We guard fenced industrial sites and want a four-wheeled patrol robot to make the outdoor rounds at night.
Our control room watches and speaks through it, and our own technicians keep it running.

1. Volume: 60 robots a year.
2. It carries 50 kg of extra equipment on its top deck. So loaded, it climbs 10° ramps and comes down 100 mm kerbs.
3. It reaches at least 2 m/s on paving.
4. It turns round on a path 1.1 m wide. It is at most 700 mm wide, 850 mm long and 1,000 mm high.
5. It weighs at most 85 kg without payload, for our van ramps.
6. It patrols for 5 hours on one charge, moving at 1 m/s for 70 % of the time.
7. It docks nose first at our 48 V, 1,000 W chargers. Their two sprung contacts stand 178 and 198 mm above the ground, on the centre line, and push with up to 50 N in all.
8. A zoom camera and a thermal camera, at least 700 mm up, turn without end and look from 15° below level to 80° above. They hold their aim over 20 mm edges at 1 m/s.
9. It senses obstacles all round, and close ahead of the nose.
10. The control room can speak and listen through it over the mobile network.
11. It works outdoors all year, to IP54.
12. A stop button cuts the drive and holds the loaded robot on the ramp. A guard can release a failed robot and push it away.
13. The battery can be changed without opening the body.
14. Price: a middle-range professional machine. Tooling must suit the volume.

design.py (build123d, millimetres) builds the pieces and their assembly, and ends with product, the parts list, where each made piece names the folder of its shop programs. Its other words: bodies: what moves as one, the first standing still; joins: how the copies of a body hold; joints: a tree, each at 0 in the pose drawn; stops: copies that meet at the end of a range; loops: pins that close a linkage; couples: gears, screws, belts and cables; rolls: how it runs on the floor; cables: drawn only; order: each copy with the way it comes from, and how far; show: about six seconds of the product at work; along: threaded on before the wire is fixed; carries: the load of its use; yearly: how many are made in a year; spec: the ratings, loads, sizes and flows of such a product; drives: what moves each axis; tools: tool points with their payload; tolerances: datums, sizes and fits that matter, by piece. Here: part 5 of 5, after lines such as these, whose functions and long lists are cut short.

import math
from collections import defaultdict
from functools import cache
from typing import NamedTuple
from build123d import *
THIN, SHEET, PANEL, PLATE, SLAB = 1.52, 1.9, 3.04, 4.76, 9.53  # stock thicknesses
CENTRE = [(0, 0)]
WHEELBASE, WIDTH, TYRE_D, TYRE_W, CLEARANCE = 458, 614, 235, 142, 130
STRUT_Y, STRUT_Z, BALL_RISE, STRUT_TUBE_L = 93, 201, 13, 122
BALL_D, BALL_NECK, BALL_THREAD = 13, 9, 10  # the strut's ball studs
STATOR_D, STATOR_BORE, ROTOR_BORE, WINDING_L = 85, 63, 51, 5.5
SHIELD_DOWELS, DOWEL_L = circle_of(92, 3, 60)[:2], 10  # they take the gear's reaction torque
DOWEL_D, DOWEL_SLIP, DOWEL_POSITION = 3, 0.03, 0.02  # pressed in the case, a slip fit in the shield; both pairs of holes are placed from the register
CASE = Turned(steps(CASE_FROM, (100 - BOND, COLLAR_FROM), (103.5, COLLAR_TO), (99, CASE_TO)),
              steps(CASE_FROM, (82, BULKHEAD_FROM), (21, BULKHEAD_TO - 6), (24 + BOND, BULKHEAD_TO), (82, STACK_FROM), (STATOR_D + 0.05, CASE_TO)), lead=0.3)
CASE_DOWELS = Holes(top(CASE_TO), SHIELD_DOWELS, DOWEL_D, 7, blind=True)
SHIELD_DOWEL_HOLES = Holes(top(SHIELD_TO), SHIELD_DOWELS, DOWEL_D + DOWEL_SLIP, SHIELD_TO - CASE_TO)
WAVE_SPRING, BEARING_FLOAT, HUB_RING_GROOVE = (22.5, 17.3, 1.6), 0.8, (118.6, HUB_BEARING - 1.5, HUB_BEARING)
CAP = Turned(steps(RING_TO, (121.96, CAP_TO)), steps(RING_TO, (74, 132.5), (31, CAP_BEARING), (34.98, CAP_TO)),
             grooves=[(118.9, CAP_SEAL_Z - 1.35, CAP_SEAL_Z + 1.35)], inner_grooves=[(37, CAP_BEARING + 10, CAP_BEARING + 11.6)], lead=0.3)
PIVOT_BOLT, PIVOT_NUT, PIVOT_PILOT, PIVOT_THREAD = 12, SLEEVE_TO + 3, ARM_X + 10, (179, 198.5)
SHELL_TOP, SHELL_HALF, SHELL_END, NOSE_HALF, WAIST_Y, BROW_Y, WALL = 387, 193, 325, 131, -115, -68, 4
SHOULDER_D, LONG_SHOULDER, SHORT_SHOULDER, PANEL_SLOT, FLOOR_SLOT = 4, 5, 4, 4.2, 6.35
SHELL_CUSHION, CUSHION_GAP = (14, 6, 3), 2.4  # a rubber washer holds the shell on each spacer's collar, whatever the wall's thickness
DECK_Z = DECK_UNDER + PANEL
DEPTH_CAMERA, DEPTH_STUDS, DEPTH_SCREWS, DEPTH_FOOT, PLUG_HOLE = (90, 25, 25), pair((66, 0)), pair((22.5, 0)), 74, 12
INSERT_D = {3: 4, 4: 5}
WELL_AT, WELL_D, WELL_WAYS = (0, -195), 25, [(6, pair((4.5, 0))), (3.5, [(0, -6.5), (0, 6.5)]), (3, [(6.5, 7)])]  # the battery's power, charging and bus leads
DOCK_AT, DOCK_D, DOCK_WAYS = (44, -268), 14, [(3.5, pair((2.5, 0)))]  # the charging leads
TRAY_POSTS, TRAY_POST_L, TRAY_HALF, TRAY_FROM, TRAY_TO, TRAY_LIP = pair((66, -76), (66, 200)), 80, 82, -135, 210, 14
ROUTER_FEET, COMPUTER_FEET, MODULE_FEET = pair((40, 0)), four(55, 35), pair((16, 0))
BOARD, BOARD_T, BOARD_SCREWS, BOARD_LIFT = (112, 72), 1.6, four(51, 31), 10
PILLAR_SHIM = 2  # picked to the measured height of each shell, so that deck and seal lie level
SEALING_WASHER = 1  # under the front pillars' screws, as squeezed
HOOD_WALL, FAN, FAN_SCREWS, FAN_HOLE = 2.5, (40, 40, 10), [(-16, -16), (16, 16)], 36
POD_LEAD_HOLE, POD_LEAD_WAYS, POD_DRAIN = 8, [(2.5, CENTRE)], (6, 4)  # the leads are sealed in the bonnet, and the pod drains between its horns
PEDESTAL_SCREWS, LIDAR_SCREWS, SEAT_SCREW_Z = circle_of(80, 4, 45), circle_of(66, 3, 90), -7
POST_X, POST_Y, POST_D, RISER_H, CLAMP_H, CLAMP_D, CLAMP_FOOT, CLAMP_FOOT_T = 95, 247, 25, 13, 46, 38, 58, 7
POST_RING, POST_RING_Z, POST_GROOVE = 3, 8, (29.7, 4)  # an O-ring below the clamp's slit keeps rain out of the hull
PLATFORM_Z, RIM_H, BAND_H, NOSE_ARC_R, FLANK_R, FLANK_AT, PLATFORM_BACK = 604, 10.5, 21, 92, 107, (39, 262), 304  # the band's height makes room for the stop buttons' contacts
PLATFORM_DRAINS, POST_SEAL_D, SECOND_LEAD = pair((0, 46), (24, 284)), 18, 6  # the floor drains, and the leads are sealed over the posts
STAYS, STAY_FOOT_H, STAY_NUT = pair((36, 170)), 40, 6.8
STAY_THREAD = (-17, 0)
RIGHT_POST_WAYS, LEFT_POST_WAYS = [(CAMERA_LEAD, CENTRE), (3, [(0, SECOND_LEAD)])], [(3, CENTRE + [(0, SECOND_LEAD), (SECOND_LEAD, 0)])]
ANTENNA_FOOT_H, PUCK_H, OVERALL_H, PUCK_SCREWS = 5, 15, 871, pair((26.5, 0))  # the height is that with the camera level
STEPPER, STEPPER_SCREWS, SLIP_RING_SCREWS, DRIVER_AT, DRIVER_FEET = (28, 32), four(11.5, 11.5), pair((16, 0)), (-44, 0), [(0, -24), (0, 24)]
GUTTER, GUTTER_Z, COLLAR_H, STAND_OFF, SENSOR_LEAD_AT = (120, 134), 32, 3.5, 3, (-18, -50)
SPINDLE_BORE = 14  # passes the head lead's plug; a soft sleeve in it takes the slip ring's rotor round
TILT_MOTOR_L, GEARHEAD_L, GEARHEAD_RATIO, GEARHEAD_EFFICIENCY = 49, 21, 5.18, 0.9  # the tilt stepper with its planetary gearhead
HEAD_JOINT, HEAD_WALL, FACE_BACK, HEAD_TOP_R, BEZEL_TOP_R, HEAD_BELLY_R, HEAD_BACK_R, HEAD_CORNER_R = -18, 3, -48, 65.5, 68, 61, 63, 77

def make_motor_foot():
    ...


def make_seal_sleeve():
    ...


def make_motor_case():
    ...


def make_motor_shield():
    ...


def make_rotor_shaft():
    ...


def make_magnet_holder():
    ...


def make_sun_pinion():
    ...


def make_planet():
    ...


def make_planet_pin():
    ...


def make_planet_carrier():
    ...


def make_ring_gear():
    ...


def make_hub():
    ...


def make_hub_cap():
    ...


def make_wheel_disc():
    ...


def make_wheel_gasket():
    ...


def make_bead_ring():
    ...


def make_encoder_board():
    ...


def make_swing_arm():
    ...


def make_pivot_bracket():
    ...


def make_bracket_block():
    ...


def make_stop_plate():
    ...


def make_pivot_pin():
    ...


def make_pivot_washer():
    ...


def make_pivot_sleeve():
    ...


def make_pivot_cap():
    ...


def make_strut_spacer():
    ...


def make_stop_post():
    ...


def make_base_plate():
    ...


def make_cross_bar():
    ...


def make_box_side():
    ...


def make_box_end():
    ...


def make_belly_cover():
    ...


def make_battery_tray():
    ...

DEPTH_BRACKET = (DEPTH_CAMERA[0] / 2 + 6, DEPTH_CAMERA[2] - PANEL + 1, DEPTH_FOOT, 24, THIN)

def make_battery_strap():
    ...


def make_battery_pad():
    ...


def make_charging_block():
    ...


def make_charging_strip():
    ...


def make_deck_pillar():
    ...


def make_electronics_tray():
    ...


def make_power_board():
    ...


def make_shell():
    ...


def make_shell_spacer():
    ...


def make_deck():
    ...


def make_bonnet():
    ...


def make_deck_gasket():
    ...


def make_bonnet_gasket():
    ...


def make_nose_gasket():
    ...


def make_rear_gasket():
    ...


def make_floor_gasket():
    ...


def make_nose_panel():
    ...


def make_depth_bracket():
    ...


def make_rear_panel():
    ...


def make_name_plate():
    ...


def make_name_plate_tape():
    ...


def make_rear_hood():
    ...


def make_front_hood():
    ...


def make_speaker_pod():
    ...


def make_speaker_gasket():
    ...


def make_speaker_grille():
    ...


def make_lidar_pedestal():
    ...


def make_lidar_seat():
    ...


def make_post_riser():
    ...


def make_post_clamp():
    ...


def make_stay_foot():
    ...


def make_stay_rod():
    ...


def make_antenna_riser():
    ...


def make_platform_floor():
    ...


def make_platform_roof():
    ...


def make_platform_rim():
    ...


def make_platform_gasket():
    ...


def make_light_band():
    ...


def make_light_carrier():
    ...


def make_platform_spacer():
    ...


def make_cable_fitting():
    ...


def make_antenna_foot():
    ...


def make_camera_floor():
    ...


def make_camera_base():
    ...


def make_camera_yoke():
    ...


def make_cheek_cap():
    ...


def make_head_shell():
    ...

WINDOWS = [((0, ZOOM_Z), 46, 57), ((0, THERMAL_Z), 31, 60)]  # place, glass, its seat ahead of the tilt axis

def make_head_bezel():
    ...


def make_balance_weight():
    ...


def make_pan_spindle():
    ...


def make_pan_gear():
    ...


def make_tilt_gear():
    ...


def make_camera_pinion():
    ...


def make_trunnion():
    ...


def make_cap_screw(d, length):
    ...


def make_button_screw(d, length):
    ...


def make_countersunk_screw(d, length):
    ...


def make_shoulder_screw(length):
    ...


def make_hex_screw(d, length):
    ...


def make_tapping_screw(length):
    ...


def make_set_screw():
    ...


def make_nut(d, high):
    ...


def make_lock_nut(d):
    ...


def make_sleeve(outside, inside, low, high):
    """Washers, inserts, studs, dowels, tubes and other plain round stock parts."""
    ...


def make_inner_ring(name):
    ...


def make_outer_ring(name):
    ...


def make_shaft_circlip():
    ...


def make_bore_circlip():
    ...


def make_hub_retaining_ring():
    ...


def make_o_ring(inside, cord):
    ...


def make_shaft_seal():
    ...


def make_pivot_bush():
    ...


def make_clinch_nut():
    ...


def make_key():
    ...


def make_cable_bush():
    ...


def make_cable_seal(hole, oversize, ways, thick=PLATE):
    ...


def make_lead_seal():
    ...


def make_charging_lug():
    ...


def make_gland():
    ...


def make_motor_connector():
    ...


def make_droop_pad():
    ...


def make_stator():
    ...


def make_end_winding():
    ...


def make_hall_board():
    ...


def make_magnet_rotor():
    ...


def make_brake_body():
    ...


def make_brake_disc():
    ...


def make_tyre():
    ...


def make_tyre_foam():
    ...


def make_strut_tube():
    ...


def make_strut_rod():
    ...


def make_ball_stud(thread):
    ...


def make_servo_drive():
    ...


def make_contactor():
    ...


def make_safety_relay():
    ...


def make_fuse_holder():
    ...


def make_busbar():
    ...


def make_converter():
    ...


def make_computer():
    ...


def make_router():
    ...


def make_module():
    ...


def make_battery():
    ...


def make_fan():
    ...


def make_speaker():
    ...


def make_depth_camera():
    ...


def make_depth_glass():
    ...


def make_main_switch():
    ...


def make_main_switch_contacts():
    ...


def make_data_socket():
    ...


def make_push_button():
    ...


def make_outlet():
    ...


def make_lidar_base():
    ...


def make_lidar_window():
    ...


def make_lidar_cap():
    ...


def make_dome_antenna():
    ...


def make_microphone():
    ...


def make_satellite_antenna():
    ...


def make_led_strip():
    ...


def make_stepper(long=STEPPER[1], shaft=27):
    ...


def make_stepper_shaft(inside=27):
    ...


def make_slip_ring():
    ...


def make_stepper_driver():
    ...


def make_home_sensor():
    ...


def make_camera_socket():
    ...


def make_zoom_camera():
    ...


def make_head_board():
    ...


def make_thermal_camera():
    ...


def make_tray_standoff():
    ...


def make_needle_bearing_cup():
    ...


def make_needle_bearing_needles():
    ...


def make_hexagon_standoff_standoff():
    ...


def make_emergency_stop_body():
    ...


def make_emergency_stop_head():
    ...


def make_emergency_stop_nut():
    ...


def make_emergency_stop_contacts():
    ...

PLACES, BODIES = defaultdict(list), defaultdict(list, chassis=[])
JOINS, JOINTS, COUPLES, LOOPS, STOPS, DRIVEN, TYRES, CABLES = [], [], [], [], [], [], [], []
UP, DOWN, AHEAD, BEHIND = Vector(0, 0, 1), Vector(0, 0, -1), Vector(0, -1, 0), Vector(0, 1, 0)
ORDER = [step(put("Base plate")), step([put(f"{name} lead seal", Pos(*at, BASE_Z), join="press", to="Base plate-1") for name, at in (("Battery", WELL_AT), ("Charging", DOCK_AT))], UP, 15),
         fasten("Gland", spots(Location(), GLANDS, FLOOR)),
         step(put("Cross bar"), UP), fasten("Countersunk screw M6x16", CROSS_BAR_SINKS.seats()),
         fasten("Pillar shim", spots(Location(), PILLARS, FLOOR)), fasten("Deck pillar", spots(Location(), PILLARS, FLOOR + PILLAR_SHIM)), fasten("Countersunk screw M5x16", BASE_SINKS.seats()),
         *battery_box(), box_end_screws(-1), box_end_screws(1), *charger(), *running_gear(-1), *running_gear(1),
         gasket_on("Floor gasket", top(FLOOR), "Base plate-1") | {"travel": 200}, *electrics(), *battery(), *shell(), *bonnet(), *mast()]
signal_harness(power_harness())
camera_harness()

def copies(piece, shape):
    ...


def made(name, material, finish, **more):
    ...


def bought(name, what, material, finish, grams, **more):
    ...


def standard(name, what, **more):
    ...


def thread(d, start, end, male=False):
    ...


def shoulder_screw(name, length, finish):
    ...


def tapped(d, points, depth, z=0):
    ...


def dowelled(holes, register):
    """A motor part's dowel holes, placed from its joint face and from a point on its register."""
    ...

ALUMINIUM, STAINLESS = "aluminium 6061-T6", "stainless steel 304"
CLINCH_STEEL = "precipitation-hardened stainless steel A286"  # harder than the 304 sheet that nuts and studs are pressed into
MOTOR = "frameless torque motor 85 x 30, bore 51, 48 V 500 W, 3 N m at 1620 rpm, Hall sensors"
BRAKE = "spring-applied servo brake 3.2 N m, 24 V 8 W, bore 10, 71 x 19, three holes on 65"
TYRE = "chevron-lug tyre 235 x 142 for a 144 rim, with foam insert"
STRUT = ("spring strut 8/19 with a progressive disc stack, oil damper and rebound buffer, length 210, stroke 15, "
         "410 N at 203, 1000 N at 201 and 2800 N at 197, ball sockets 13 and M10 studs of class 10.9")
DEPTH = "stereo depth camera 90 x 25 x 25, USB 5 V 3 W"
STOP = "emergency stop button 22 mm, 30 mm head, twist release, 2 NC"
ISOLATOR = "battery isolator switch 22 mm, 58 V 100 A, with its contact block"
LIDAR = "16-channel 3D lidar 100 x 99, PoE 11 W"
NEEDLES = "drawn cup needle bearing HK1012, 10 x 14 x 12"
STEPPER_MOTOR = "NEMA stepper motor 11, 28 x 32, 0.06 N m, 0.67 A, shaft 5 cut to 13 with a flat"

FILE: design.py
GEARED_MOTOR = "geared stepper motor, frame 28, 0.05 N m, 0.67 A, with planetary gearhead 5.18 to 1, 49 long in all, shaft 5 cut to 13 with a flat"
SLIP_RING = "capsule slip ring 22 x 22, 12 ways, 2 A, with Ethernet, its rotor's leads on a keyed micro plug"

if __name__ == "__main__":
    assembly = Compound(children=[
        *copies("Base plate", make_base_plate()),  # Base plate
        *copies("Cross bar", make_cross_bar()),  # Cross bar
        *copies("Box side", make_box_side()),  # Box side
        *copies("Box end", make_box_end()),  # Box end
        *copies("Belly cover", make_belly_cover()),  # Belly cover
        *copies("Battery tray", make_battery_tray()),  # Battery tray
        *copies("Battery strap", make_battery_strap()),  # Battery strap
        *copies("Battery pad", make_battery_pad()),  # Battery pad
        *copies("Charging block", make_charging_block()),  # Charging block
        *copies("Charging strip", make_charging_strip()),  # Charging strip
        *copies("Deck pillar", make_deck_pillar()),  # Deck pillar
        *copies("Electronics tray", make_electronics_tray()),  # Electronics tray
        *copies("Power board", make_power_board()),  # Power board
        *copies("Pivot bracket", make_pivot_bracket()),  # Pivot bracket
        *copies("Bracket block", make_bracket_block()),  # Bracket block
        *copies("Stop plate", make_stop_plate()),  # Stop plate
        *copies("Stop post", make_stop_post()),  # Stop post
        *copies("Swing arm", make_swing_arm()),  # Swing arm
        *copies("Pivot pin", make_pivot_pin()),  # Pivot pin
        *copies("Pivot sleeve", make_pivot_sleeve()),  # Pivot sleeve
        *copies("Pivot washer", make_pivot_washer()),  # Pivot washer
        *copies("Pivot cap", make_pivot_cap()),  # Pivot cap
        *copies("Strut spacer", make_strut_spacer()),  # Strut spacer
        *copies("Motor foot", make_motor_foot()),  # Motor foot
        *copies("Seal sleeve", make_seal_sleeve()),  # Seal sleeve
        *copies("Motor case", make_motor_case()),  # Motor case
        *copies("Motor shield", make_motor_shield()),  # Motor shield
        *copies("Rotor shaft", make_rotor_shaft()),  # Rotor shaft
        *copies("Magnet holder", make_magnet_holder()),  # Magnet holder
        *copies("Sun pinion", make_sun_pinion()),  # Sun pinion
        *copies("Planet", make_planet()),  # Planet
        *copies("Planet pin", make_planet_pin()),  # Planet pin
        *copies("Planet carrier", make_planet_carrier()),  # Planet carrier
        *copies("Ring gear", make_ring_gear()),  # Ring gear
        *copies("Hub", make_hub()),  # Hub
        *copies("Hub cap", make_hub_cap()),  # Hub cap
        *copies("Wheel disc", make_wheel_disc()),  # Wheel disc
        *copies("Wheel gasket", make_wheel_gasket()),  # Wheel gasket
        *copies("Bead ring", make_bead_ring()),  # Bead ring
        *copies("Encoder board", make_encoder_board()),  # Encoder board
        *copies("Shell", make_shell()),  # Shell
        *copies("Shell spacer", make_shell_spacer()),  # Shell spacer
        *copies("Deck", make_deck()),  # Deck
        *copies("Bonnet", make_bonnet()),  # Bonnet
        *copies("Nose panel", make_nose_panel()),  # Nose panel
        *copies("Deck gasket", make_deck_gasket()),  # Deck gasket
        *copies("Bonnet gasket", make_bonnet_gasket()),  # Bonnet gasket
        *copies("Nose gasket", make_nose_gasket()),  # Nose gasket
        *copies("Rear gasket", make_rear_gasket()),  # Rear gasket
        *copies("Floor gasket", make_floor_gasket()),  # Floor gasket
        *copies("Platform gasket", make_platform_gasket()),  # Platform gasket
        *copies("Depth bracket", make_depth_bracket()),  # Depth bracket
        *copies("Rear panel", make_rear_panel()),  # Rear panel
        *copies("Name plate", make_name_plate()),  # Name plate
        *copies("Name plate tape", make_name_plate_tape()),  # Name plate tape
        *copies("Front hood", make_front_hood()),  # Front hood
        *copies("Rear hood", make_rear_hood()),  # Rear hood
        *copies("Speaker pod", make_speaker_pod()),  # Speaker pod
        *copies("Speaker grille", make_speaker_grille()),  # Speaker grille
        *copies("Speaker gasket", make_speaker_gasket()),  # Speaker gasket
        *copies("Lidar pedestal", make_lidar_pedestal()),  # Lidar pedestal
        *copies("Lidar seat", make_lidar_seat()),  # Lidar seat
        *copies("Post riser", make_post_riser()),  # Post riser
        *copies("Post clamp", make_post_clamp()),  # Post clamp
        *copies("Stay foot", make_stay_foot()),  # Stay foot
        *copies("Stay rod", make_stay_rod()),  # Stay rod
        *copies("Antenna riser", make_antenna_riser()),  # Antenna riser
        *copies("Platform floor", make_platform_floor()),  # Platform floor
        *copies("Platform roof", make_platform_roof()),  # Platform roof
        *copies("Platform rim", make_platform_rim()),  # Platform rim
        *copies("Light band", make_light_band()),  # Light band
        *copies("Light carrier", make_light_carrier()),  # Light carrier
        *copies("Platform spacer", make_platform_spacer()),  # Platform spacer
        *copies("Cable fitting", make_cable_fitting()),  # Cable fitting
        *copies("Antenna foot", make_antenna_foot()),  # Antenna foot
        *copies("Camera floor", make_camera_floor()),  # Camera floor
        *copies("Camera base", make_camera_base()),  # Camera base
        *copies("Camera yoke", make_camera_yoke()),  # Camera yoke
        *copies("Cheek cap", make_cheek_cap()),  # Cheek cap
        *copies("Head shell", make_head_shell()),  # Head shell
        *copies("Head bezel", make_head_bezel()),  # Head bezel
        *copies("Pan spindle", make_pan_spindle()),  # Pan spindle
        *copies("Pan gear", make_pan_gear()),  # Pan gear
        *copies("Tilt gear", make_tilt_gear()),  # Tilt gear
        *copies("Camera pinion", make_camera_pinion()),  # Camera pinion
        *copies("Balance weight", make_balance_weight()),  # Balance weight
        *copies("Trunnion", make_trunnion()),  # Trunnion
        *copies("Stator", make_stator()),  # Stator
        *copies("End winding", make_end_winding()),  # End winding
        *copies("Hall board", make_hall_board()),  # Hall board
        *copies("Magnet rotor", make_magnet_rotor()),  # Magnet rotor
        *copies("Brake", make_brake_body()),  # Brake
        *copies("Brake disc", make_brake_disc()),  # Brake disc
        *copies("Encoder magnet", make_sleeve(6, 0, 0, 2.5)),  # Encoder magnet
        *copies("Key", make_key()),  # Key
        *copies("Needle bearing cup", make_needle_bearing_cup()),  # Needle bearing cup
        *copies("Needle bearing needles", make_needle_bearing_needles()),  # Needle bearing needles
        *copies("Bearing hub inner ring", make_inner_ring("hub")),  # Bearing hub inner ring
        *copies("Bearing hub outer ring", make_outer_ring("hub")),  # Bearing hub outer ring
        *copies("Bearing pan inner ring", make_inner_ring("pan")),  # Bearing pan inner ring
        *copies("Bearing pan outer ring", make_outer_ring("pan")),  # Bearing pan outer ring
        *copies("Shaft seal", make_shaft_seal()),  # Shaft seal
        *copies("Shaft circlip", make_shaft_circlip()),  # Shaft circlip
        *copies("Bore circlip", make_bore_circlip()),  # Bore circlip
        *copies("Hub retaining ring", make_hub_retaining_ring()),  # Hub retaining ring
        *copies("Wave spring", make_sleeve(*WAVE_SPRING[:2], 0, WAVE_SPRING[2])),  # Wave spring
        *copies("Tyre", make_tyre()),  # Tyre
        *copies("Tyre foam", make_tyre_foam()),  # Tyre foam
        *copies("Motor connector", make_motor_connector()),  # Motor connector
        *copies("Strut tube", make_strut_tube()),  # Strut tube
        *copies("Strut rod", make_strut_rod()),  # Strut rod
        *copies("Long ball stud", make_ball_stud(24)),  # Long ball stud
        *copies("Short ball stud", make_ball_stud(9)),  # Short ball stud
        *copies("Pivot bush", make_pivot_bush()),  # Pivot bush
        *copies("Bump stop", make_sleeve(16, 10.1, 0, 14)),  # Bump stop
        *copies("Droop pad", make_droop_pad()),  # Droop pad
        *copies("Cable bush", make_cable_bush()),  # Cable bush
        *copies("Battery lead seal", make_cable_seal(WELL_D, 1.4, WELL_WAYS)),  # Battery lead seal
        *copies("Charging lead seal", make_cable_seal(DOCK_D, 1, DOCK_WAYS)),  # Charging lead seal
        *copies("Camera lead seal", make_lead_seal()),  # Camera lead seal
        *copies("Speaker lead seal", make_cable_seal(POD_LEAD_HOLE, 0.7, POD_LEAD_WAYS, SHEET)),  # Speaker lead seal
        *copies("Right post seal", make_cable_seal(POST_SEAL_D, 1, RIGHT_POST_WAYS, PANEL)),  # Right post seal
        *copies("Left post seal", make_cable_seal(POST_SEAL_D, 1, LEFT_POST_WAYS, PANEL)),  # Left post seal
        *copies("Charging lug", make_charging_lug()),  # Charging lug
        *copies("Filter", make_sleeve(FAN_HOLE + 2, 0, 0, 10)),  # Filter
        *copies("Shell cushion", make_sleeve(*SHELL_CUSHION[:2], 0, SHELL_CUSHION[2])),  # Shell cushion
        *copies("Pillar shim", make_sleeve(16, 5.3, 0, PILLAR_SHIM)),  # Pillar shim
        *copies("Washer M4", make_sleeve(15, 4.3, 0, 1)),  # Washer M4
        *copies("Sealing washer M5", make_sleeve(10, 5, 0, SEALING_WASHER + 0.2)),  # Sealing washer M5
        *copies("Head plug", make_sleeve(6.3, 0, 0, HEAD_WALL)),  # Head plug
        *copies("Battery", make_battery()),  # Battery
        *copies("Servo drive", make_servo_drive()),  # Servo drive
        *copies("Contactor", make_contactor()),  # Contactor
        *copies("Safety relay", make_safety_relay()),  # Safety relay
        *copies("Fuse holder", make_fuse_holder()),  # Fuse holder
        *copies("Busbar", make_busbar()),  # Busbar
        *copies("Converter 24 V", make_converter()),  # Converter 24 V
        *copies("Converter 12 V", make_converter()),  # Converter 12 V
        *copies("Computer", make_computer()),  # Computer
        *copies("Router", make_router()),  # Router
        *copies("Satellite receiver", make_module()),  # Satellite receiver
        *copies("Amplifier", make_module()),  # Amplifier
        *copies("Tray standoff", make_tray_standoff()),  # Tray standoff
        *copies("Standoff M3x10", make_hexagon_standoff_standoff()),  # Standoff M3x10
        *copies("Fan", make_fan()),  # Fan
        *copies("Speaker", make_speaker()),  # Speaker
        *copies("Depth camera", make_depth_camera()),  # Depth camera
        *copies("Depth camera glass", make_depth_glass()),  # Depth camera glass
        *copies("Emergency stop body", make_emergency_stop_body()),  # Emergency stop body
        *copies("Emergency stop head", make_emergency_stop_head()),  # Emergency stop head
        *copies("Emergency stop nut", make_emergency_stop_nut()),  # Emergency stop nut
        *copies("Emergency stop contacts", make_emergency_stop_contacts()),  # Emergency stop contacts
        *copies("Main switch", make_main_switch()),  # Main switch
        *copies("Main switch contacts", make_main_switch_contacts()),  # Main switch contacts
        *copies("Ethernet socket", make_data_socket()),  # Ethernet socket
        *copies("USB socket", make_data_socket()),  # USB socket
        *copies("Push button", make_push_button()),  # Push button
        *copies("DC outlet", make_outlet()),  # DC outlet
        *copies("Panel nut M22", make_nut(22, 5)),  # Panel nut M22
        *copies("Panel nut M16", make_nut(16, 4)),  # Panel nut M16
        *copies("Lidar base", make_lidar_base()),  # Lidar base
        *copies("Lidar window", make_lidar_window()),  # Lidar window
        *copies("Lidar cap", make_lidar_cap()),  # Lidar cap
        *copies("Post", make_sleeve(POST_D, POST_D - 3, 0, PLATFORM_Z - DECK_Z - RISER_H - 6)),  # Post
        *copies("Dome antenna", make_dome_antenna()),  # Dome antenna
        *copies("Microphone", make_microphone()),  # Microphone
        *copies("Satellite antenna", make_satellite_antenna()),  # Satellite antenna
        *copies("LED strip", make_led_strip()),  # LED strip
        *copies("Stepper", make_stepper()),  # Stepper
        *copies("Stepper shaft", make_stepper_shaft()),  # Stepper shaft
        *copies("Geared stepper", make_stepper(TILT_MOTOR_L, GEARHEAD_L - 3)),  # Geared stepper
        *copies("Geared stepper shaft", make_stepper_shaft(GEARHEAD_L - 3)),  # Geared stepper shaft
        *copies("Slip ring", make_slip_ring()),  # Slip ring
        *copies("Slip ring rotor", make_sleeve(8, 0, 4.2, 32)),  # Slip ring rotor
        *copies("Slip ring sleeve", make_sleeve(SPINDLE_BORE + 0.3, 7.8, 0, 6)),  # Slip ring sleeve
        *copies("Stepper driver", make_stepper_driver()),  # Stepper driver
        *copies("Stand-off 3", make_sleeve(6, 3.2, 0, STAND_OFF)),  # Stand-off 3
        *copies("Home sensor", make_home_sensor()),  # Home sensor
        *copies("Camera socket", make_camera_socket()),  # Camera socket
        *copies("Zoom camera", make_zoom_camera()),  # Zoom camera
        *copies("Head board", make_head_board()),  # Head board
        *copies("Thermal camera", make_thermal_camera()),  # Thermal camera
        *copies("Zoom window", make_sleeve(WINDOWS[0][1], 0, 0, 3)),  # Zoom window
        *copies("Thermal window", make_sleeve(WINDOWS[1][1], 0, 0, 3)),  # Thermal window
        *copies("Lamp", make_sleeve(14, 0, 0, 8)),  # Lamp
        *copies("Washer M3", make_sleeve(9, 3.2, 0, 0.8)),  # Washer M3
        *copies("Bearing 6003 inner ring", make_inner_ring("6003")),  # Bearing 6003 inner ring
        *copies("Bearing 6003 outer ring", make_outer_ring("6003")),  # Bearing 6003 outer ring
        *copies("Bearing 6801 inner ring", make_inner_ring("6801")),  # Bearing 6801 inner ring
        *copies("Bearing 6801 outer ring", make_outer_ring("6801")),  # Bearing 6801 outer ring
        *copies("Bearing 6901 inner ring", make_inner_ring("6901")),  # Bearing 6901 inner ring
        *copies("Bearing 6901 outer ring", make_outer_ring("6901")),  # Bearing 6901 outer ring
        *copies("Bearing 6902 inner ring", make_inner_ring("6902")),  # Bearing 6902 inner ring
        *copies("Bearing 6902 outer ring", make_outer_ring("6902")),  # Bearing 6902 outer ring
        *copies("Button screw M3x6", make_button_screw(3, 6)),  # Button screw M3x6
        *copies("Button screw M3x12", make_button_screw(3, 12)),  # Button screw M3x12
        *copies("Button screw M4x6", make_button_screw(4, 6)),  # Button screw M4x6
        *copies("Button screw M4x8", make_button_screw(4, 8)),  # Button screw M4x8
        *copies("Button screw M4x10", make_button_screw(4, 10)),  # Button screw M4x10
        *copies("Button screw M5x12", make_button_screw(5, 12)),  # Button screw M5x12
        *copies("Button screw M5x20", make_button_screw(5, 20)),  # Button screw M5x20
        *copies("Button screw M5x30", make_button_screw(5, 30)),  # Button screw M5x30
        *copies("Cap screw M2.5x5", make_cap_screw(2.5, 5)),  # Cap screw M2.5x5
        *copies("Cap screw M3x8", make_cap_screw(3, 8)),  # Cap screw M3x8
        *copies("Cap screw M3x10", make_cap_screw(3, 10)),  # Cap screw M3x10
        *copies("Cap screw M3x14", make_cap_screw(3, 14)),  # Cap screw M3x14
        *copies("Cap screw M4x14", make_cap_screw(4, 14)),  # Cap screw M4x14
        *copies("Cap screw M4x25", make_cap_screw(4, 25)),  # Cap screw M4x25
        *copies("Cap screw M4x30", make_cap_screw(4, 30)),  # Cap screw M4x30
        *copies("Cap screw M4x40", make_cap_screw(4, 40)),  # Cap screw M4x40
        *copies("Cap screw M5x20", make_cap_screw(5, 20)),  # Cap screw M5x20
        *copies("Cap screw M5x25", make_cap_screw(5, 25)),  # Cap screw M5x25
        *copies("Cap screw M6x20", make_cap_screw(6, 20)),  # Cap screw M6x20
        *copies("Cap screw M6x30", make_cap_screw(6, 30)),  # Cap screw M6x30
        *copies("Cap screw M8x30", make_cap_screw(8, 30)),  # Cap screw M8x30
        *copies("Clinch nut M4", make_clinch_nut()),  # Clinch nut M4
        *copies("Countersunk screw M3x10", make_countersunk_screw(3, 10)),  # Countersunk screw M3x10
        *copies("Countersunk screw M4x12", make_countersunk_screw(4, 12)),  # Countersunk screw M4x12
        *copies("Countersunk screw M4x16", make_countersunk_screw(4, 16)),  # Countersunk screw M4x16
        *copies("Countersunk screw M5x16", make_countersunk_screw(5, 16)),  # Countersunk screw M5x16
        *copies("Countersunk screw M5x35", make_countersunk_screw(5, 35)),  # Countersunk screw M5x35
        *copies("Countersunk screw M6x16", make_countersunk_screw(6, 16)),  # Countersunk screw M6x16
        *copies("Dowel 3x10", make_sleeve(DOWEL_D, 0, 0, DOWEL_L)),  # Dowel 3x10
        *copies("Dowel 4x16", make_sleeve(4, 0, 0, 16)),  # Dowel 4x16
        *copies("Gland", make_gland()),  # Gland
        *copies("Insert M3x4", make_sleeve(INSERT_D[3], 3, -WALL, 0)),  # Insert M3x4
        *copies("Insert M4x6", make_sleeve(INSERT_D[4], 4, -6, 0)),  # Insert M4x6
        *copies("Lock nut M3", make_lock_nut(3)),  # Lock nut M3
        *copies("Lock nut M4", make_lock_nut(4)),  # Lock nut M4
        *copies("Lock nut M5", make_lock_nut(5)),  # Lock nut M5
        *copies("Nut M8", make_nut(8, STAY_NUT)),  # Nut M8
        *copies("Nut M12", make_nut(PIVOT_BOLT, 10.8)),  # Nut M12
        *copies("O-ring", make_o_ring(CAP.grooves[0][0], 2)),  # O-ring
        *copies("Post O-ring", make_o_ring(POST_D, POST_RING)),  # Post O-ring
        *copies("Press stud M3x10", make_sleeve(3, 0, 0, 10)),  # Press stud M3x10
        *copies("Press stud M4x12", make_sleeve(4, 0, 0, 12)),  # Press stud M4x12
        *copies("Set screw M3x3", make_set_screw()),  # Set screw M3x3
        *copies("Shoulder screw 4x4", make_shoulder_screw(SHORT_SHOULDER)),  # Shoulder screw 4x4
        *copies("Black shoulder screw 4x4", make_shoulder_screw(SHORT_SHOULDER)),  # Black shoulder screw 4x4
        *copies("Shoulder screw 4x5", make_shoulder_screw(LONG_SHOULDER)),  # Shoulder screw 4x5
        *copies("Hex screw M5x12", make_hex_screw(5, 12)),  # Hex screw M5x12
        *copies("Tapping screw 2.9x9.5", make_tapping_screw(9.5)),  # Tapping screw 2.9x9.5
        *copies("Tapping screw 2.9x13", make_tapping_screw(13)),  # Tapping screw 2.9x13
        *copies("Tapping screw 2.9x19", make_tapping_screw(19)),  # Tapping screw 2.9x19
    ])

product = {
    "name": "Outdoor security patrol robot",
    "yearly": 60,
    "pieces": dict([
        made("Base plate", ALUMINIUM, "aluminium"),
        made("Cross bar", ALUMINIUM, "aluminium"),
        made("Box side", STAINLESS, "#55575a stainless steel"),
        made("Box end", STAINLESS, "#55575a stainless steel"),
        made("Belly cover", STAINLESS, "stainless steel"),
        made("Battery strap", STAINLESS, "stainless steel"),
        made("Battery pad", "foam", "black foam"),
        made("Charging block", "PA12", "#38383a plastic"),
        made("Charging strip", "copper", "copper"),
        made("Deck pillar", ALUMINIUM, "aluminium"),
        made("Electronics tray", "aluminium 5052-H32", "aluminium"),
        made("Power board", "FR4", "green plastic"),
        made("Pivot bracket", ALUMINIUM, "aluminium"),
        made("Bracket block", ALUMINIUM, "aluminium"),
        made("Stop plate", ALUMINIUM, "#2a2a2c paint"),
        made("Stop post", "stainless steel 303", "stainless steel"),
        made("Swing arm", ALUMINIUM, "black paint"),
        made("Pivot pin", "alloy steel 42CrMo4", "zinc steel", threads=[thread(PIVOT_BOLT, (0, 0, PIVOT_THREAD[0]), (0, 0, PIVOT_THREAD[1]), True)]),
        made("Pivot sleeve", "stainless steel 303", "stainless steel"),
        made("Pivot washer", "stainless steel 303", "stainless steel"),
        made("Pivot cap", ALUMINIUM, "aluminium"),
        made("Strut spacer", "stainless steel 303", "stainless steel"),
        made("Motor foot", ALUMINIUM, "aluminium"),
        made("Motor case", ALUMINIUM, "aluminium"),
        made("Motor shield", ALUMINIUM, "aluminium"),
        made("Rotor shaft", "alloy steel 42CrMo4", "blackened steel"),
        made("Sun pinion", "alloy steel 42CrMo4", "blackened steel"),
        made("Planet", "alloy steel 42CrMo4", "blackened steel"),
        made("Planet pin", "bearing steel 100Cr6", "steel"),
        made("Planet carrier", "steel C45", "zinc steel"),
        made("Ring gear", "alloy steel 42CrMo4", "blackened steel"),
        made("Hub", ALUMINIUM, "aluminium"),
        made("Hub cap", ALUMINIUM, "aluminium"),
        made("Wheel disc", STAINLESS, "#b9b2a2 stainless steel"),
        made("Wheel gasket", "rubber", "black rubber"),
        made("Bead ring", STAINLESS, "stainless steel"),
        made("Encoder board", "FR4", "green plastic"),
        made("Shell", "PA6", "#101114 paint"),
        made("Shell spacer", "stainless steel 303", "stainless steel"),
        made("Deck", STAINLESS, "#8e9092 stainless steel"),
        made("Bonnet", STAINLESS, "#77797b stainless steel"),
        made("Nose panel", ALUMINIUM, "#0c0c0e paint"),
        made("Deck gasket", "foam", "black foam"),
        made("Bonnet gasket", "foam", "black foam"),
        made("Nose gasket", "foam", "black foam"),
        made("Rear gasket", "foam", "black foam"),
        made("Floor gasket", "foam", "black foam"),
        made("Platform gasket", "foam", "black foam"),
        made("Depth bracket", STAINLESS, "stainless steel"),
        made("Rear panel", ALUMINIUM, "black paint"),
        made("Name plate", STAINLESS, "stainless steel"),
        made("Front hood", "PA12", "#38383a plastic"),
        made("Rear hood", "PA12", "#38383a plastic"),
        made("Speaker pod", "PA12", "#38383a plastic"),
        made("Speaker grille", "PA12", "#202022 plastic"),
        made("Speaker gasket", "foam", "black foam"),
        made("Lidar pedestal", "PA12", "#16171a plastic"),
        made("Lidar seat", ALUMINIUM, "aluminium"),
        made("Post riser", "PA12", "#202022 plastic"),
        made("Post clamp", "PA12", "#16171a plastic"),
        made("Stay foot", ALUMINIUM, "black paint", threads=[thread(8, (0, 0, STAY_FOOT_H), (0, 0, STAY_FOOT_H - 14))]),
        made("Stay rod", "stainless steel 303", "stainless steel", threads=[thread(8, (0, 0, STAY_THREAD[0]), (0, 0, STAY_THREAD[1]), True)]),
        made("Antenna riser", "PA12", "#202022 plastic"),
        made("Platform floor", ALUMINIUM, "aluminium"),
        made("Platform roof", ALUMINIUM, "black paint"),
        made("Platform rim", "PETG", "#28282a plastic"),
        made("Light band", "acrylic", "#e8eeff plastic"),
        made("Light carrier", "PETG", "white plastic"),
        made("Platform spacer", ALUMINIUM, "aluminium"),
        made("Cable fitting", "PA12", "#16171a plastic"),
        made("Antenna foot", "PA12", "#202022 plastic"),
        made("Camera floor", ALUMINIUM, "black paint"),
        made("Camera base", "PA12", "#16171a paint"),
        made("Camera yoke", "PA12", "#16171a paint"),
        made("Cheek cap", "PA12", "#16171a paint"),
        made("Head shell", "aluminium A356", "#16171a paint"),
        made("Head bezel", "aluminium A356", "#101114 paint"),
        made("Pan spindle", ALUMINIUM, "aluminium"),
        made("Pan gear", ALUMINIUM, "aluminium"),
        made("Tilt gear", ALUMINIUM, "aluminium"),
        made("Camera pinion", "brass C360", "brass"),
        made("Balance weight", "brass C360", "brass"),
        made("Trunnion", "stainless steel 303", "stainless steel"),
        made("Seal sleeve", "stainless steel 420", "ground steel"),
        made("Magnet holder", "brass C360", "brass"),
        made("Battery tray", "aluminium 5052-H32", "aluminium"),
        made("Name plate tape", "foam", "black foam"),
        bought("Stator", MOTOR, "laminated silicon steel with copper windings", "steel", 440),
        bought("End winding", MOTOR, "copper, potted", "copper", 70),
        bought("Hall board", MOTOR, "glass-epoxy board", "green plastic", 4),
        bought("Magnet rotor", MOTOR, "steel ring with neodymium magnets", "nickel", 226),
        bought("Brake", BRAKE, "mild steel S235", "zinc steel", 370),
        bought("Brake disc", BRAKE, "steel hub with linings", "blackened steel", 35),
        bought("Encoder magnet", "diametric magnet 6 x 2.5", "neodymium", "nickel", 0.5),
        bought("Key", "parallel key DIN6885 A 3 x 3 x 10, steel C45", "steel C45", "bright steel", 0.66),
        bought("Needle bearing cup", NEEDLES, "case-hardened sheet steel", "bright steel", 2.64),
        bought("Needle bearing needles", NEEDLES, "bearing steel 100Cr6 needles in a steel cage", "bright steel", 2.16),
        bought("Bearing hub inner ring", "thin section bearing 100 x 116 x 8, four-point, 9.4 kN", "bearing steel", "ground steel", 58),
        bought("Bearing hub outer ring", "thin section bearing 100 x 116 x 8, four-point, 9.4 kN", "bearing steel", "ground steel", 58),
        bought("Bearing pan inner ring", "thin section bearing 50 x 66 x 8, four-point, sealed, 5 kN", "bearing steel", "ground steel", 31),
        bought("Bearing pan outer ring", "thin section bearing 50 x 66 x 8, four-point, sealed, 5 kN", "bearing steel", "ground steel", 31),
        bought("Shaft seal", "rotary shaft seal 105 x 120 x 12, type AS with dust lip, nbr", "rubber", "black rubber", 72),
        bought("Shaft circlip", "shaft circlip DIN 471 17 x 1, groove 16.2 x 1.1", "spring steel", "blackened steel", 0.8, flexible=True),
        bought("Bore circlip", "bore circlip DIN 472 35 x 1.5, groove 37 x 1.6", "spring steel", "blackened steel", 3, flexible=True),
        bought("Hub retaining ring", "flat-wire bore snap ring for a 116 bore, 3.3 x 1.4, groove 118.6 x 1.5", "spring steel", "blackened steel", 12, flexible=True),
        bought("Wave spring", "bearing preload wave washer 17.3 x 22.5, two turns, free height 3.2, 50 N at 1.6, solid 0.6", "spring steel", "blackened steel", 0.8),
        bought("Tyre", TYRE, "rubber NR", "#2b2c2e rubber", 1150),
        bought("Tyre foam", TYRE, "foam", "grey foam", 150),
        bought("Motor connector", "right-angle hybrid motor connector with flange, gasket and keyed insert, 3 x 40 A and 12 signal pins, IP67, socket with its plug", "zinc", "black paint", 55),
        bought("Strut tube", STRUT, "mild steel S235", "black paint", 170),
        bought("Strut rod", STRUT, "steel C35", "black paint", 65),
        bought("Long ball stud", STRUT, "alloy steel 42CrMo4", "zinc steel", 32, threads=[thread(BALL_THREAD, (0, 0, BALL_RISE), (0, 0, BALL_RISE + 24), True)]),
        bought("Short ball stud", STRUT, "alloy steel 42CrMo4", "zinc steel", 23, threads=[thread(BALL_THREAD, (0, 0, BALL_RISE), (0, 0, BALL_RISE + 9), True)]),
        bought("Pivot bush", "flanged composite bush 25 x 28 x 11.5, flange 35", "mild steel strip with sintered bronze and PTFE lining", "tin-plated steel", 14.67),
        bought("Bump stop", "rubber buffer sleeve 16 x 10 x 14, 80 Shore A", "rubber NR", "black rubber", 2),
        bought("Droop pad", "self-adhesive polyurethane rubber bumper 18 x 12 x 6, 90 Shore A", "rubber", "black rubber", 1.5),
        bought("Cable bush", "push-in nylon cable bush for a 20 hole, bore 15.5", "pa6", "black plastic", 1),
        bought("Battery lead seal", "split sealing grommet for a 25 hole, 2 x 6, 2 x 3.5 and 1 x 3 cables", "rubber EPDM", "black rubber", 4),
        bought("Charging lead seal", "split sealing grommet for a 14 hole, 2 x 3.5 cables", "rubber EPDM", "black rubber", 1.5),
        bought("Camera lead seal", "split sealing grommet 11 x 14 for a 7 cable", "rubber EPDM", "black rubber", 0.6),
        bought("Speaker lead seal", "split sealing grommet for an 8 hole, one 2.5 cable", "rubber EPDM", "black rubber", 0.4),
        bought("Right post seal", "split sealing grommet for an 18 hole, 1 x 7 and 1 x 3 cables", "rubber EPDM", "black rubber", 1.9),
        bought("Left post seal", "split sealing grommet for an 18 hole, 3 x 3 cables", "rubber EPDM", "black rubber", 2.1),
        bought("Charging lug", "insulated crimp lug M4 for 4 mm2, its barrel cranked clear of the face", "copper, tinned", "tin", 1.67),
        bought("Filter", "air filter mat G3 for IP54 vents, round pad 38 x 10", "foam", "black foam", 0.4),
        bought("Shell cushion", "rubber washer 6 x 14 x 3, 60 Shore A", "rubber EPDM", "black rubber", 0.45),
        bought("Pillar shim", "shim washer 5.3 x 16 x 2, from a set of 0.5 to 3.5 in steps of 0.25", "stainless steel", "stainless steel", 2.8),
        bought("Washer M4", "mudguard washer M4, 4.3 x 15 x 1", "stainless steel", "stainless steel", 1.3),
        bought("Sealing washer M5", "bonded sealing washer M5, 5 x 10 x 1.2, rubber lip in a stainless ring", "rubber NBR", "stainless steel", 0.4),
        shoulder_screw("Shoulder screw 4x4", SHORT_SHOULDER, "stainless steel"),
        shoulder_screw("Black shoulder screw 4x4", SHORT_SHOULDER, "blackened steel"),
        shoulder_screw("Shoulder screw 4x5", LONG_SHOULDER, "stainless steel"),
        bought("Head plug", "rubber stopper for a 6 hole, 3 long", "rubber EPDM", "black rubber", 0.1),
        bought("Battery", "lithium iron phosphate battery 48 V 15 Ah, 60 A and 100 A for 10 s, in an IP65 case with a sealed plug, with BMS protection, CAN gauge, thermistor and charge port relay", "cells in a plastic case", "blue plastic", 6500),
        bought("Servo drive", "brushless servo drive 48 V, 15 A, 40 A peak for 2 s, with supply current limit, CANopen, safe torque off, encoder input, brake output with hold reduction and release input", "aluminium", "black paint", 330),
        bought("Contactor", "DC contactor 48 V 150 A with mirror contact and precharge, coil 24 V, 1.5 W held", "pbt", "black plastic", 280),
        bought("Safety relay", "dual-channel safety relay 24 V 2 W, PL e, three force-guided contacts 6 A, monitored manual reset and feedback loop", "pa6", "yellow plastic", 190),
        bought("Fuse holder", "MIDI fuse holder with fuse 58 V 80 A", "pa6", "black plastic", 60),
        bought("Busbar", "two-pole distribution block 150 A, two sections, 10 ways, covered, with self-resetting breakers 4 x 25 A and 2 x 5 A", "pa6 and tinned copper", "grey plastic", 170),
        bought("Converter 24 V", "DC-DC converter 48 V to 24 V, 150 W, with output diode", "aluminium", "aluminium", 300),
        bought("Converter 12 V", "DC-DC converter 48 V to 12 V, 120 W", "aluminium", "aluminium", 280),
        bought("Computer", "fanless computer 12 V 35 W, with CAN, USB and Ethernet", "aluminium", "dark grey paint", 1200, threads=tapped(4, COMPUTER_FEET, 8)),
        bought("Router", "dual-SIM 4G router with Wi-Fi and gigabit PoE+ switch, 24 V 8 W", "aluminium", "aluminium", 420, threads=tapped(4, ROUTER_FEET, 8)),
        bought("Satellite receiver", "RTK satellite receiver with 800 Hz inertial unit, USB 5 V 1 W", "aluminium", "red paint", 80, threads=tapped(3, MODULE_FEET, 8)),
        bought("Amplifier", "USB audio amplifier 2 x 3 W with microphone input, 5 V", "aluminium", "black paint", 70, threads=tapped(3, MODULE_FEET, 8)),
        bought("Tray standoff", "hexagon standoff M4 x 80, male-female, 7 across flats", "brass", "brass", 28, threads=[thread(4, (0, 0, 0), (0, 0, -4.5), True), thread(4, (0, 0, TRAY_POST_L), (0, 0, TRAY_POST_L - 8))]),
        bought("Standoff M3x10", "hexagon standoff M3 x 10, female-female, 5.5 across flats, brass", "brass", "brass", 1.76, threads=tapped(3, CENTRE, BOARD_LIFT)),
        bought("Fan", "axial fan 40 x 40 x 10, 24 V 1.2 W, 11 m3/h, IP55", "pbt", "black plastic", 17),
        bought("Speaker", "weatherproof speaker 40 mm, 4 ohm 3 W, IP65", "steel and mylar", "black plastic", 35),

        bought("Depth camera", DEPTH, "aluminium", "#5a5c60 paint", 68, threads=tapped(3, DEPTH_SCREWS, 6, -DEPTH_BRACKET[1])),
        bought("Depth camera glass", DEPTH, "glass", "#25282c plastic", 4),
        bought("Emergency stop body", STOP, "pa6", "black plastic", 14, threads=[thread(22, (0, 0, -13), (0, 0, -0.5), True)]),
        bought("Emergency stop head", STOP, "pa6", "red plastic", 9),
        bought("Emergency stop nut", STOP, "pa6", "grey plastic", 4, threads=[thread(22, (0, 0, -8), (0, 0, -2))]),
        bought("Emergency stop contacts", STOP, "pa6", "grey plastic", 28),
        bought("Main switch", ISOLATOR, "pa6", "black plastic", 25, threads=[thread(22, (0, 0, 0), (0, 0, -14), True)]),
        bought("Main switch contacts", ISOLATOR, "pa6", "grey plastic", 85),
        bought("Ethernet socket", "RJ45 panel socket M22, IP67", "pa6", "black plastic", 20, threads=[thread(22, (0, 0, 0), (0, 0, -14), True)]),
        bought("USB socket", "USB panel socket M22, IP67", "pa6", "black plastic", 20, threads=[thread(22, (0, 0, 0), (0, 0, -14), True)]),
        bought("Push button", "panel push button 16 mm, 24 V 2 A, IP65", "stainless steel", "stainless steel", 15, threads=[thread(16, (0, 0, 0), (0, 0, -14), True)]),
        bought("DC outlet", "circular panel socket M16, 2 pins, 24 V 3 A", "zinc", "nickel", 14, threads=[thread(16, (0, 0, 0), (0, 0, -14), True)]),
        bought("Panel nut M22", "panel nut M22 x 1.5", "brass", "nickel", 7, threads=tapped(22, CENTRE, 5)),
        bought("Panel nut M16", "panel nut M16 x 1.5", "brass", "nickel", 5, threads=tapped(16, CENTRE, 4)),
        bought("Lidar base", LIDAR, "aluminium", "aluminium", 400, threads=tapped(4, LIDAR_SCREWS, 8)),
        bought("Lidar window", LIDAR, "polycarbonate", "#050508 plastic", 480),
        bought("Lidar cap", LIDAR, "aluminium", "aluminium", 110),
        bought("Post", "woven carbon tube 25 x 22, cut to length", "carbon fibre laminate", "#1c1d20 plastic", 33),
        bought("Dome antenna", "4G and Wi-Fi MIMO dome antenna, stud M22", "asa", "#1c1d20 plastic", 320, threads=[thread(22, (0, 0, 0), (0, 0, -14), True)]),
        bought("Microphone", "dome microphone, IP65, stud M16", "asa", "#1c1d20 plastic", 110, threads=[thread(16, (0, 0, 0), (0, 0, -14), True)]),
        bought("Satellite antenna", "multi-band GNSS puck antenna", "asa", "#2c2d30 plastic", 110, threads=tapped(3, PUCK_SCREWS, 7)),
        bought("LED strip", "RGB COB LED strip 24 V 8 W, 10 wide, IP65, self-adhesive", "silicone", "white plastic", 30),
        bought("Stepper", STEPPER_MOTOR, "steel and copper", "black paint", 105, threads=tapped(2.5, STEPPER_SCREWS, 2.5, -2.5)),
        bought("Stepper shaft", STEPPER_MOTOR, "stainless steel", "steel", 6),
        bought("Geared stepper", GEARED_MOTOR, "steel and copper", "black paint", 165, threads=tapped(2.5, STEPPER_SCREWS, 2.5, -2.5)),
        bought("Geared stepper shaft", GEARED_MOTOR, "stainless steel", "steel", 5),
        bought("Slip ring", SLIP_RING, "pbt", "black plastic", 25),
        bought("Slip ring rotor", SLIP_RING, "pbt and gold rings", "black plastic", 5),
        bought("Slip ring sleeve", "silicone rubber tube 14 x 8, 40 Shore A, cut to 6", "silicone", "white plastic", 0.8),
        bought("Stepper driver", "pan-tilt controller module, PoE+ in, two stepper drivers 1 A with idle reduction, 12 V, 5 V and Ethernet out, conformally coated", "glass-epoxy board", "blue plastic", 25),
        bought("Stand-off 3", "aluminium round spacer M3 x 3, plain, outside 6", "aluminium", "aluminium", 0.16),
        bought("Home sensor", "reflective home sensor 5 V", "pbt", "black plastic", 1),
        bought("Camera socket", "circular connector M16, 12 pins, IP67, socket with its plug", "zinc", "nickel", 45, threads=[thread(16, (0, 0, 0), (0, 0, -16), True)]),
        bought("Zoom camera", "zoom block camera 30x, 1920 x 1080, 12 V 4 W", "aluminium", "black paint", 250),
        bought("Head board", "two-channel IP video encoder module 32 x 38, 12 V 2 W, with 5 V and lamp outputs, on a self-adhesive thermal pad", "glass-epoxy board in an aluminium frame", "blue plastic", 18),
        bought("Thermal camera", "thermal camera core 640 x 480, lens 32 x 26 degrees, 5 V 1.5 W", "aluminium", "black paint", 60),
        bought("Zoom window", "coated glass window 46 x 3", "glass", "#1a222c plastic", 12),
        bought("Thermal window", "germanium window 31 x 3", "germanium", "#20241c plastic", 12),
        bought("Lamp", "LED lamp module with lens 14 mm, 12 V 1 W", "polycarbonate", "#e0e4ea plastic", 3),
        bought("Washer M3", "large washer ISO7093 M3, 3.2 x 9 x 0.8", "stainless steel", "stainless steel", 0.35),
        standard("Bearing 6003 inner ring", "BEARING 6003"),
        standard("Bearing 6003 outer ring", "BEARING 6003"),
        standard("Bearing 6801 inner ring", "BEARING 6801"),
        standard("Bearing 6801 outer ring", "BEARING 6801"),
        standard("Bearing 6901 inner ring", "BEARING 6901"),
        standard("Bearing 6901 outer ring", "BEARING 6901"),
        standard("Bearing 6902 inner ring", "BEARING 6902"),
        standard("Bearing 6902 outer ring", "BEARING 6902"),
        standard("Button screw M3x6", "ISO7380 M3x6"),
        standard("Button screw M3x12", "ISO7380 M3x12"),
        standard("Button screw M4x6", "ISO7380 M4x6"),
        standard("Button screw M4x8", "ISO7380 M4x8"),
        standard("Button screw M4x10", "ISO7380 M4x10"),
        standard("Button screw M5x12", "ISO7380 M5x12"),
        standard("Button screw M5x20", "ISO7380 M5x20"),
        standard("Button screw M5x30", "ISO7380 M5x30"),
        standard("Cap screw M2.5x5", "ISO4762 M2.5x5"),
        standard("Cap screw M3x8", "ISO4762 M3x8"),
        standard("Cap screw M3x10", "ISO4762 M3x10"),
        standard("Cap screw M3x14", "ISO4762 M3x14"),
        standard("Cap screw M4x14", "ISO4762 M4x14"),
        standard("Cap screw M4x25", "ISO4762 M4x25"),
        standard("Cap screw M4x30", "ISO4762 M4x30"),
        standard("Cap screw M4x40", "ISO4762 M4x40"),
        standard("Cap screw M5x20", "ISO4762 M5x20"),
        standard("Cap screw M5x25", "ISO4762 M5x25"),
        standard("Cap screw M6x20", "ISO4762 M6x20"),
        standard("Cap screw M6x30", "ISO4762 M6x30"),
        standard("Cap screw M8x30", "ISO4762 M8x30"),
        standard("Clinch nut M4", "CLINCH M4", material=CLINCH_STEEL),
        standard("Countersunk screw M3x10", "ISO10642 M3x10"),
        standard("Countersunk screw M4x12", "ISO10642 M4x12"),
        standard("Countersunk screw M4x16", "ISO10642 M4x16"),
        standard("Countersunk screw M5x16", "ISO10642 M5x16"),
        standard("Countersunk screw M5x35", "ISO10642 M5x35"),
        standard("Countersunk screw M6x16", "ISO10642 M6x16"),
        standard("Hex screw M5x12", "ISO4017 M5x12"),
        standard("Dowel 3x10", "ISO2338 3x10"),
        standard("Dowel 4x16", "ISO2338 4x16"),
        standard("Gland", "GLAND M16"),
        standard("Insert M3x4", "INSERT M3x4"),
        standard("Insert M4x6", "INSERT M4x6"),
        standard("Lock nut M3", "ISO10511 M3"),
        standard("Lock nut M4", "ISO10511 M4"),
        standard("Lock nut M5", "ISO7040 M5"),
        standard("Nut M8", "ISO4032 M8"),
        standard("Nut M12", "ISO4032 M12", finish="zinc steel", material="bolt steel 23MnB4"),  # class 10, zinc flake
        standard("O-ring", "ORING 119x2"),
        standard("Post O-ring", "ORING 25x3"),
        standard("Press stud M3x10", "STUD M3x10", finish="blackened steel"),
        standard("Press stud M4x12", "STUD M4x12", finish="stainless steel", material=CLINCH_STEEL),
        standard("Set screw M3x3", "ISO4026 M3x3"),
        standard("Tapping screw 2.9x9.5", "TAPPING 2.9x9.5"),
        standard("Tapping screw 2.9x13", "TAPPING 2.9x13"),
        standard("Tapping screw 2.9x19", "TAPPING 2.9x19"),
    ]),
    "tolerances": {"Motor case": dowelled(CASE_DOWELS, CASE.inside[-1][0]), "Motor shield": dowelled(SHIELD_DOWEL_HOLES, STATOR_D)},
    "bodies": dict(BODIES),
    # Screws and nuts without a locking ring go in with threadlocker, which is not listed
    "joins": JOINS,
    "joints": sorted(JOINTS, key=lambda joint: (joint["on"] != "chassis", joint["on"] == "tilt")),
    "stops": STOPS,
    "loops": LOOPS,
    "couples": COUPLES,  # all teeth run in grease, which is not drawn
    # Wheels: 3 N m at 1620 rpm, through 8 to 1 at 96 %, gives 23 N m and 2.5 m/s; each brake holds 25 N m at its wheel.
    # Camera: the steppers are rated at half their holding torque. Tilt is geared 18.3 to 1: it holds 0.49 N m at rest current, and 0.82 at the full
    #   current that it gets while the robot drives. A 20 step asks 0.24 N m of it at 1 m/s, and 0.44 at 2.5 m/s.
    "drives": DRIVEN,
    "rolls": {"along": list(AHEAD), "wheels": TYRES},
    "tools": [{"on": "Deck-1", "at": [0, 0, DECK_Z], "payload_kg": 50}],
    "carries": [{"on": ["Deck-1"], "newtons": 490}],
    # Rails: battery 48 V, 60 A (100 A for 10 s) -> fuse 80 A -> main switch 100 A -> busbar, on 10 mm2. The charging strips (21 A, 4 mm2) reach the
    #   battery's charge port, whose relay keeps them dead until docked. Busbar -> contactor 150 A, with precharge -> drive section of the busbar.
    #   Two converters, each behind a 5 A breaker: 24 V, 6 A for power board and router; 12 V, 10 A for the computer. 3.3 V, 0.1 A on the power board.
    #   PoE+ 30 W from the router: camera and lidar. USB 5 V from the computer: depth camera, receiver, amplifier, rear socket.
    # Wheels: each motor has a servo drive (15 A, 40 A for 2 s; 2 x 2.5 mm2 from a 25 A breaker in the busbar). Each drive draws 20 A at most, so all
    #   four take 80 A and give peak torque up to 1 m/s. One hybrid cable through a gland and along the arm carries the phases (3 x 4 mm2, on 40 A
    #   contacts), Hall sensors, encoder board and brake (24 V, 0.35 A to open and 2 W to hold, from the drive's output).
    # Bus: CAN runs from the computer to the power board's controller, on through the four drives, and ends at the battery's gauge.
    #   The same cable takes SAFE (torque enable and the brakes' 24 V) and RELEASE to the drives.
    # Stop: the three buttons are in series, with one contact of each in either channel of the safety relay. One of its contacts feeds the contactor's coil, another SAFE, so a stop
    #   cuts the drives twice and closes the brakes; the computer stays on. It closes again only when the reset button is pressed and let go,
    #   in series with the contactor's mirror contact: a freed button, a power-up or a welded contact starts nothing.
    # Towing: the release button opens the four brakes for as long as it is held. With a flat battery, 24 V is fed in at the rear outlet.
    # Power board: also the LED strip and the two fans (MOSFET outputs), the start button and SAFE (inputs) and the 24 V outlet.
    # Air: the fans blow out through the rear hoods, so dust comes to the front hoods' pads, which pull out from under the bonnet.
    # Run time: computer 35 W, lidar 11, camera 11, router 8, light 4, the small units 8 and the converters' loss 7 make 84 W. Drives and contactor
    #   take 6 W; rolling at 1 m/s for 70 % of the time takes 45 W and the held brakes 6. 720 Wh last 5.1 hours at these 141 W.
    # Camera: its controller drives both steppers (0.67 A, 0.4 A at rest) and reads both home sensors. Slip ring, right cheek and hollow trunnion
    #   take 11 ways to the head board: 12 V (2), Ethernet (4), tilt motor (4), home sensor (1). That board feeds the zoom block (12 V),
    #   the thermal core and sensor (5 V) and the lamps, and encodes both pictures. The lead is laid in the yoke before the caps go on; its micro
    #   plugs, 7 across, pass trunnion and spindle and meet the head board and the rotor's leads before bezel and floor are closed.
    "cables": CABLES,  # tied to tray and pillars; the ties, and the plugs of the small leads, are not drawn
    "order": ORDER,
    "show": [{"move": {"roll": 400, "pan": 50}, "seconds": 1.5},
             {"move": {"pan": -100, "tilt": 45}, "seconds": 1.3},
             {"move": {"front right arm": 8, "rear left arm": 8, "tilt": -15}, "seconds": 0.8},
             {"move": {"front right arm": 0, "rear left arm": 0, "pan": 200, "tilt": 70}, "seconds": 1.4},
             {"move": {"roll": 0, "pan": 360, "tilt": 0}, "seconds": 1.5}],
    "spec": {"size": [WIDTH, 731, OVERALL_H], "grams": 73000, "volts": 48, "watts": 2000, "ip": 54, "run_hours": 5},
}
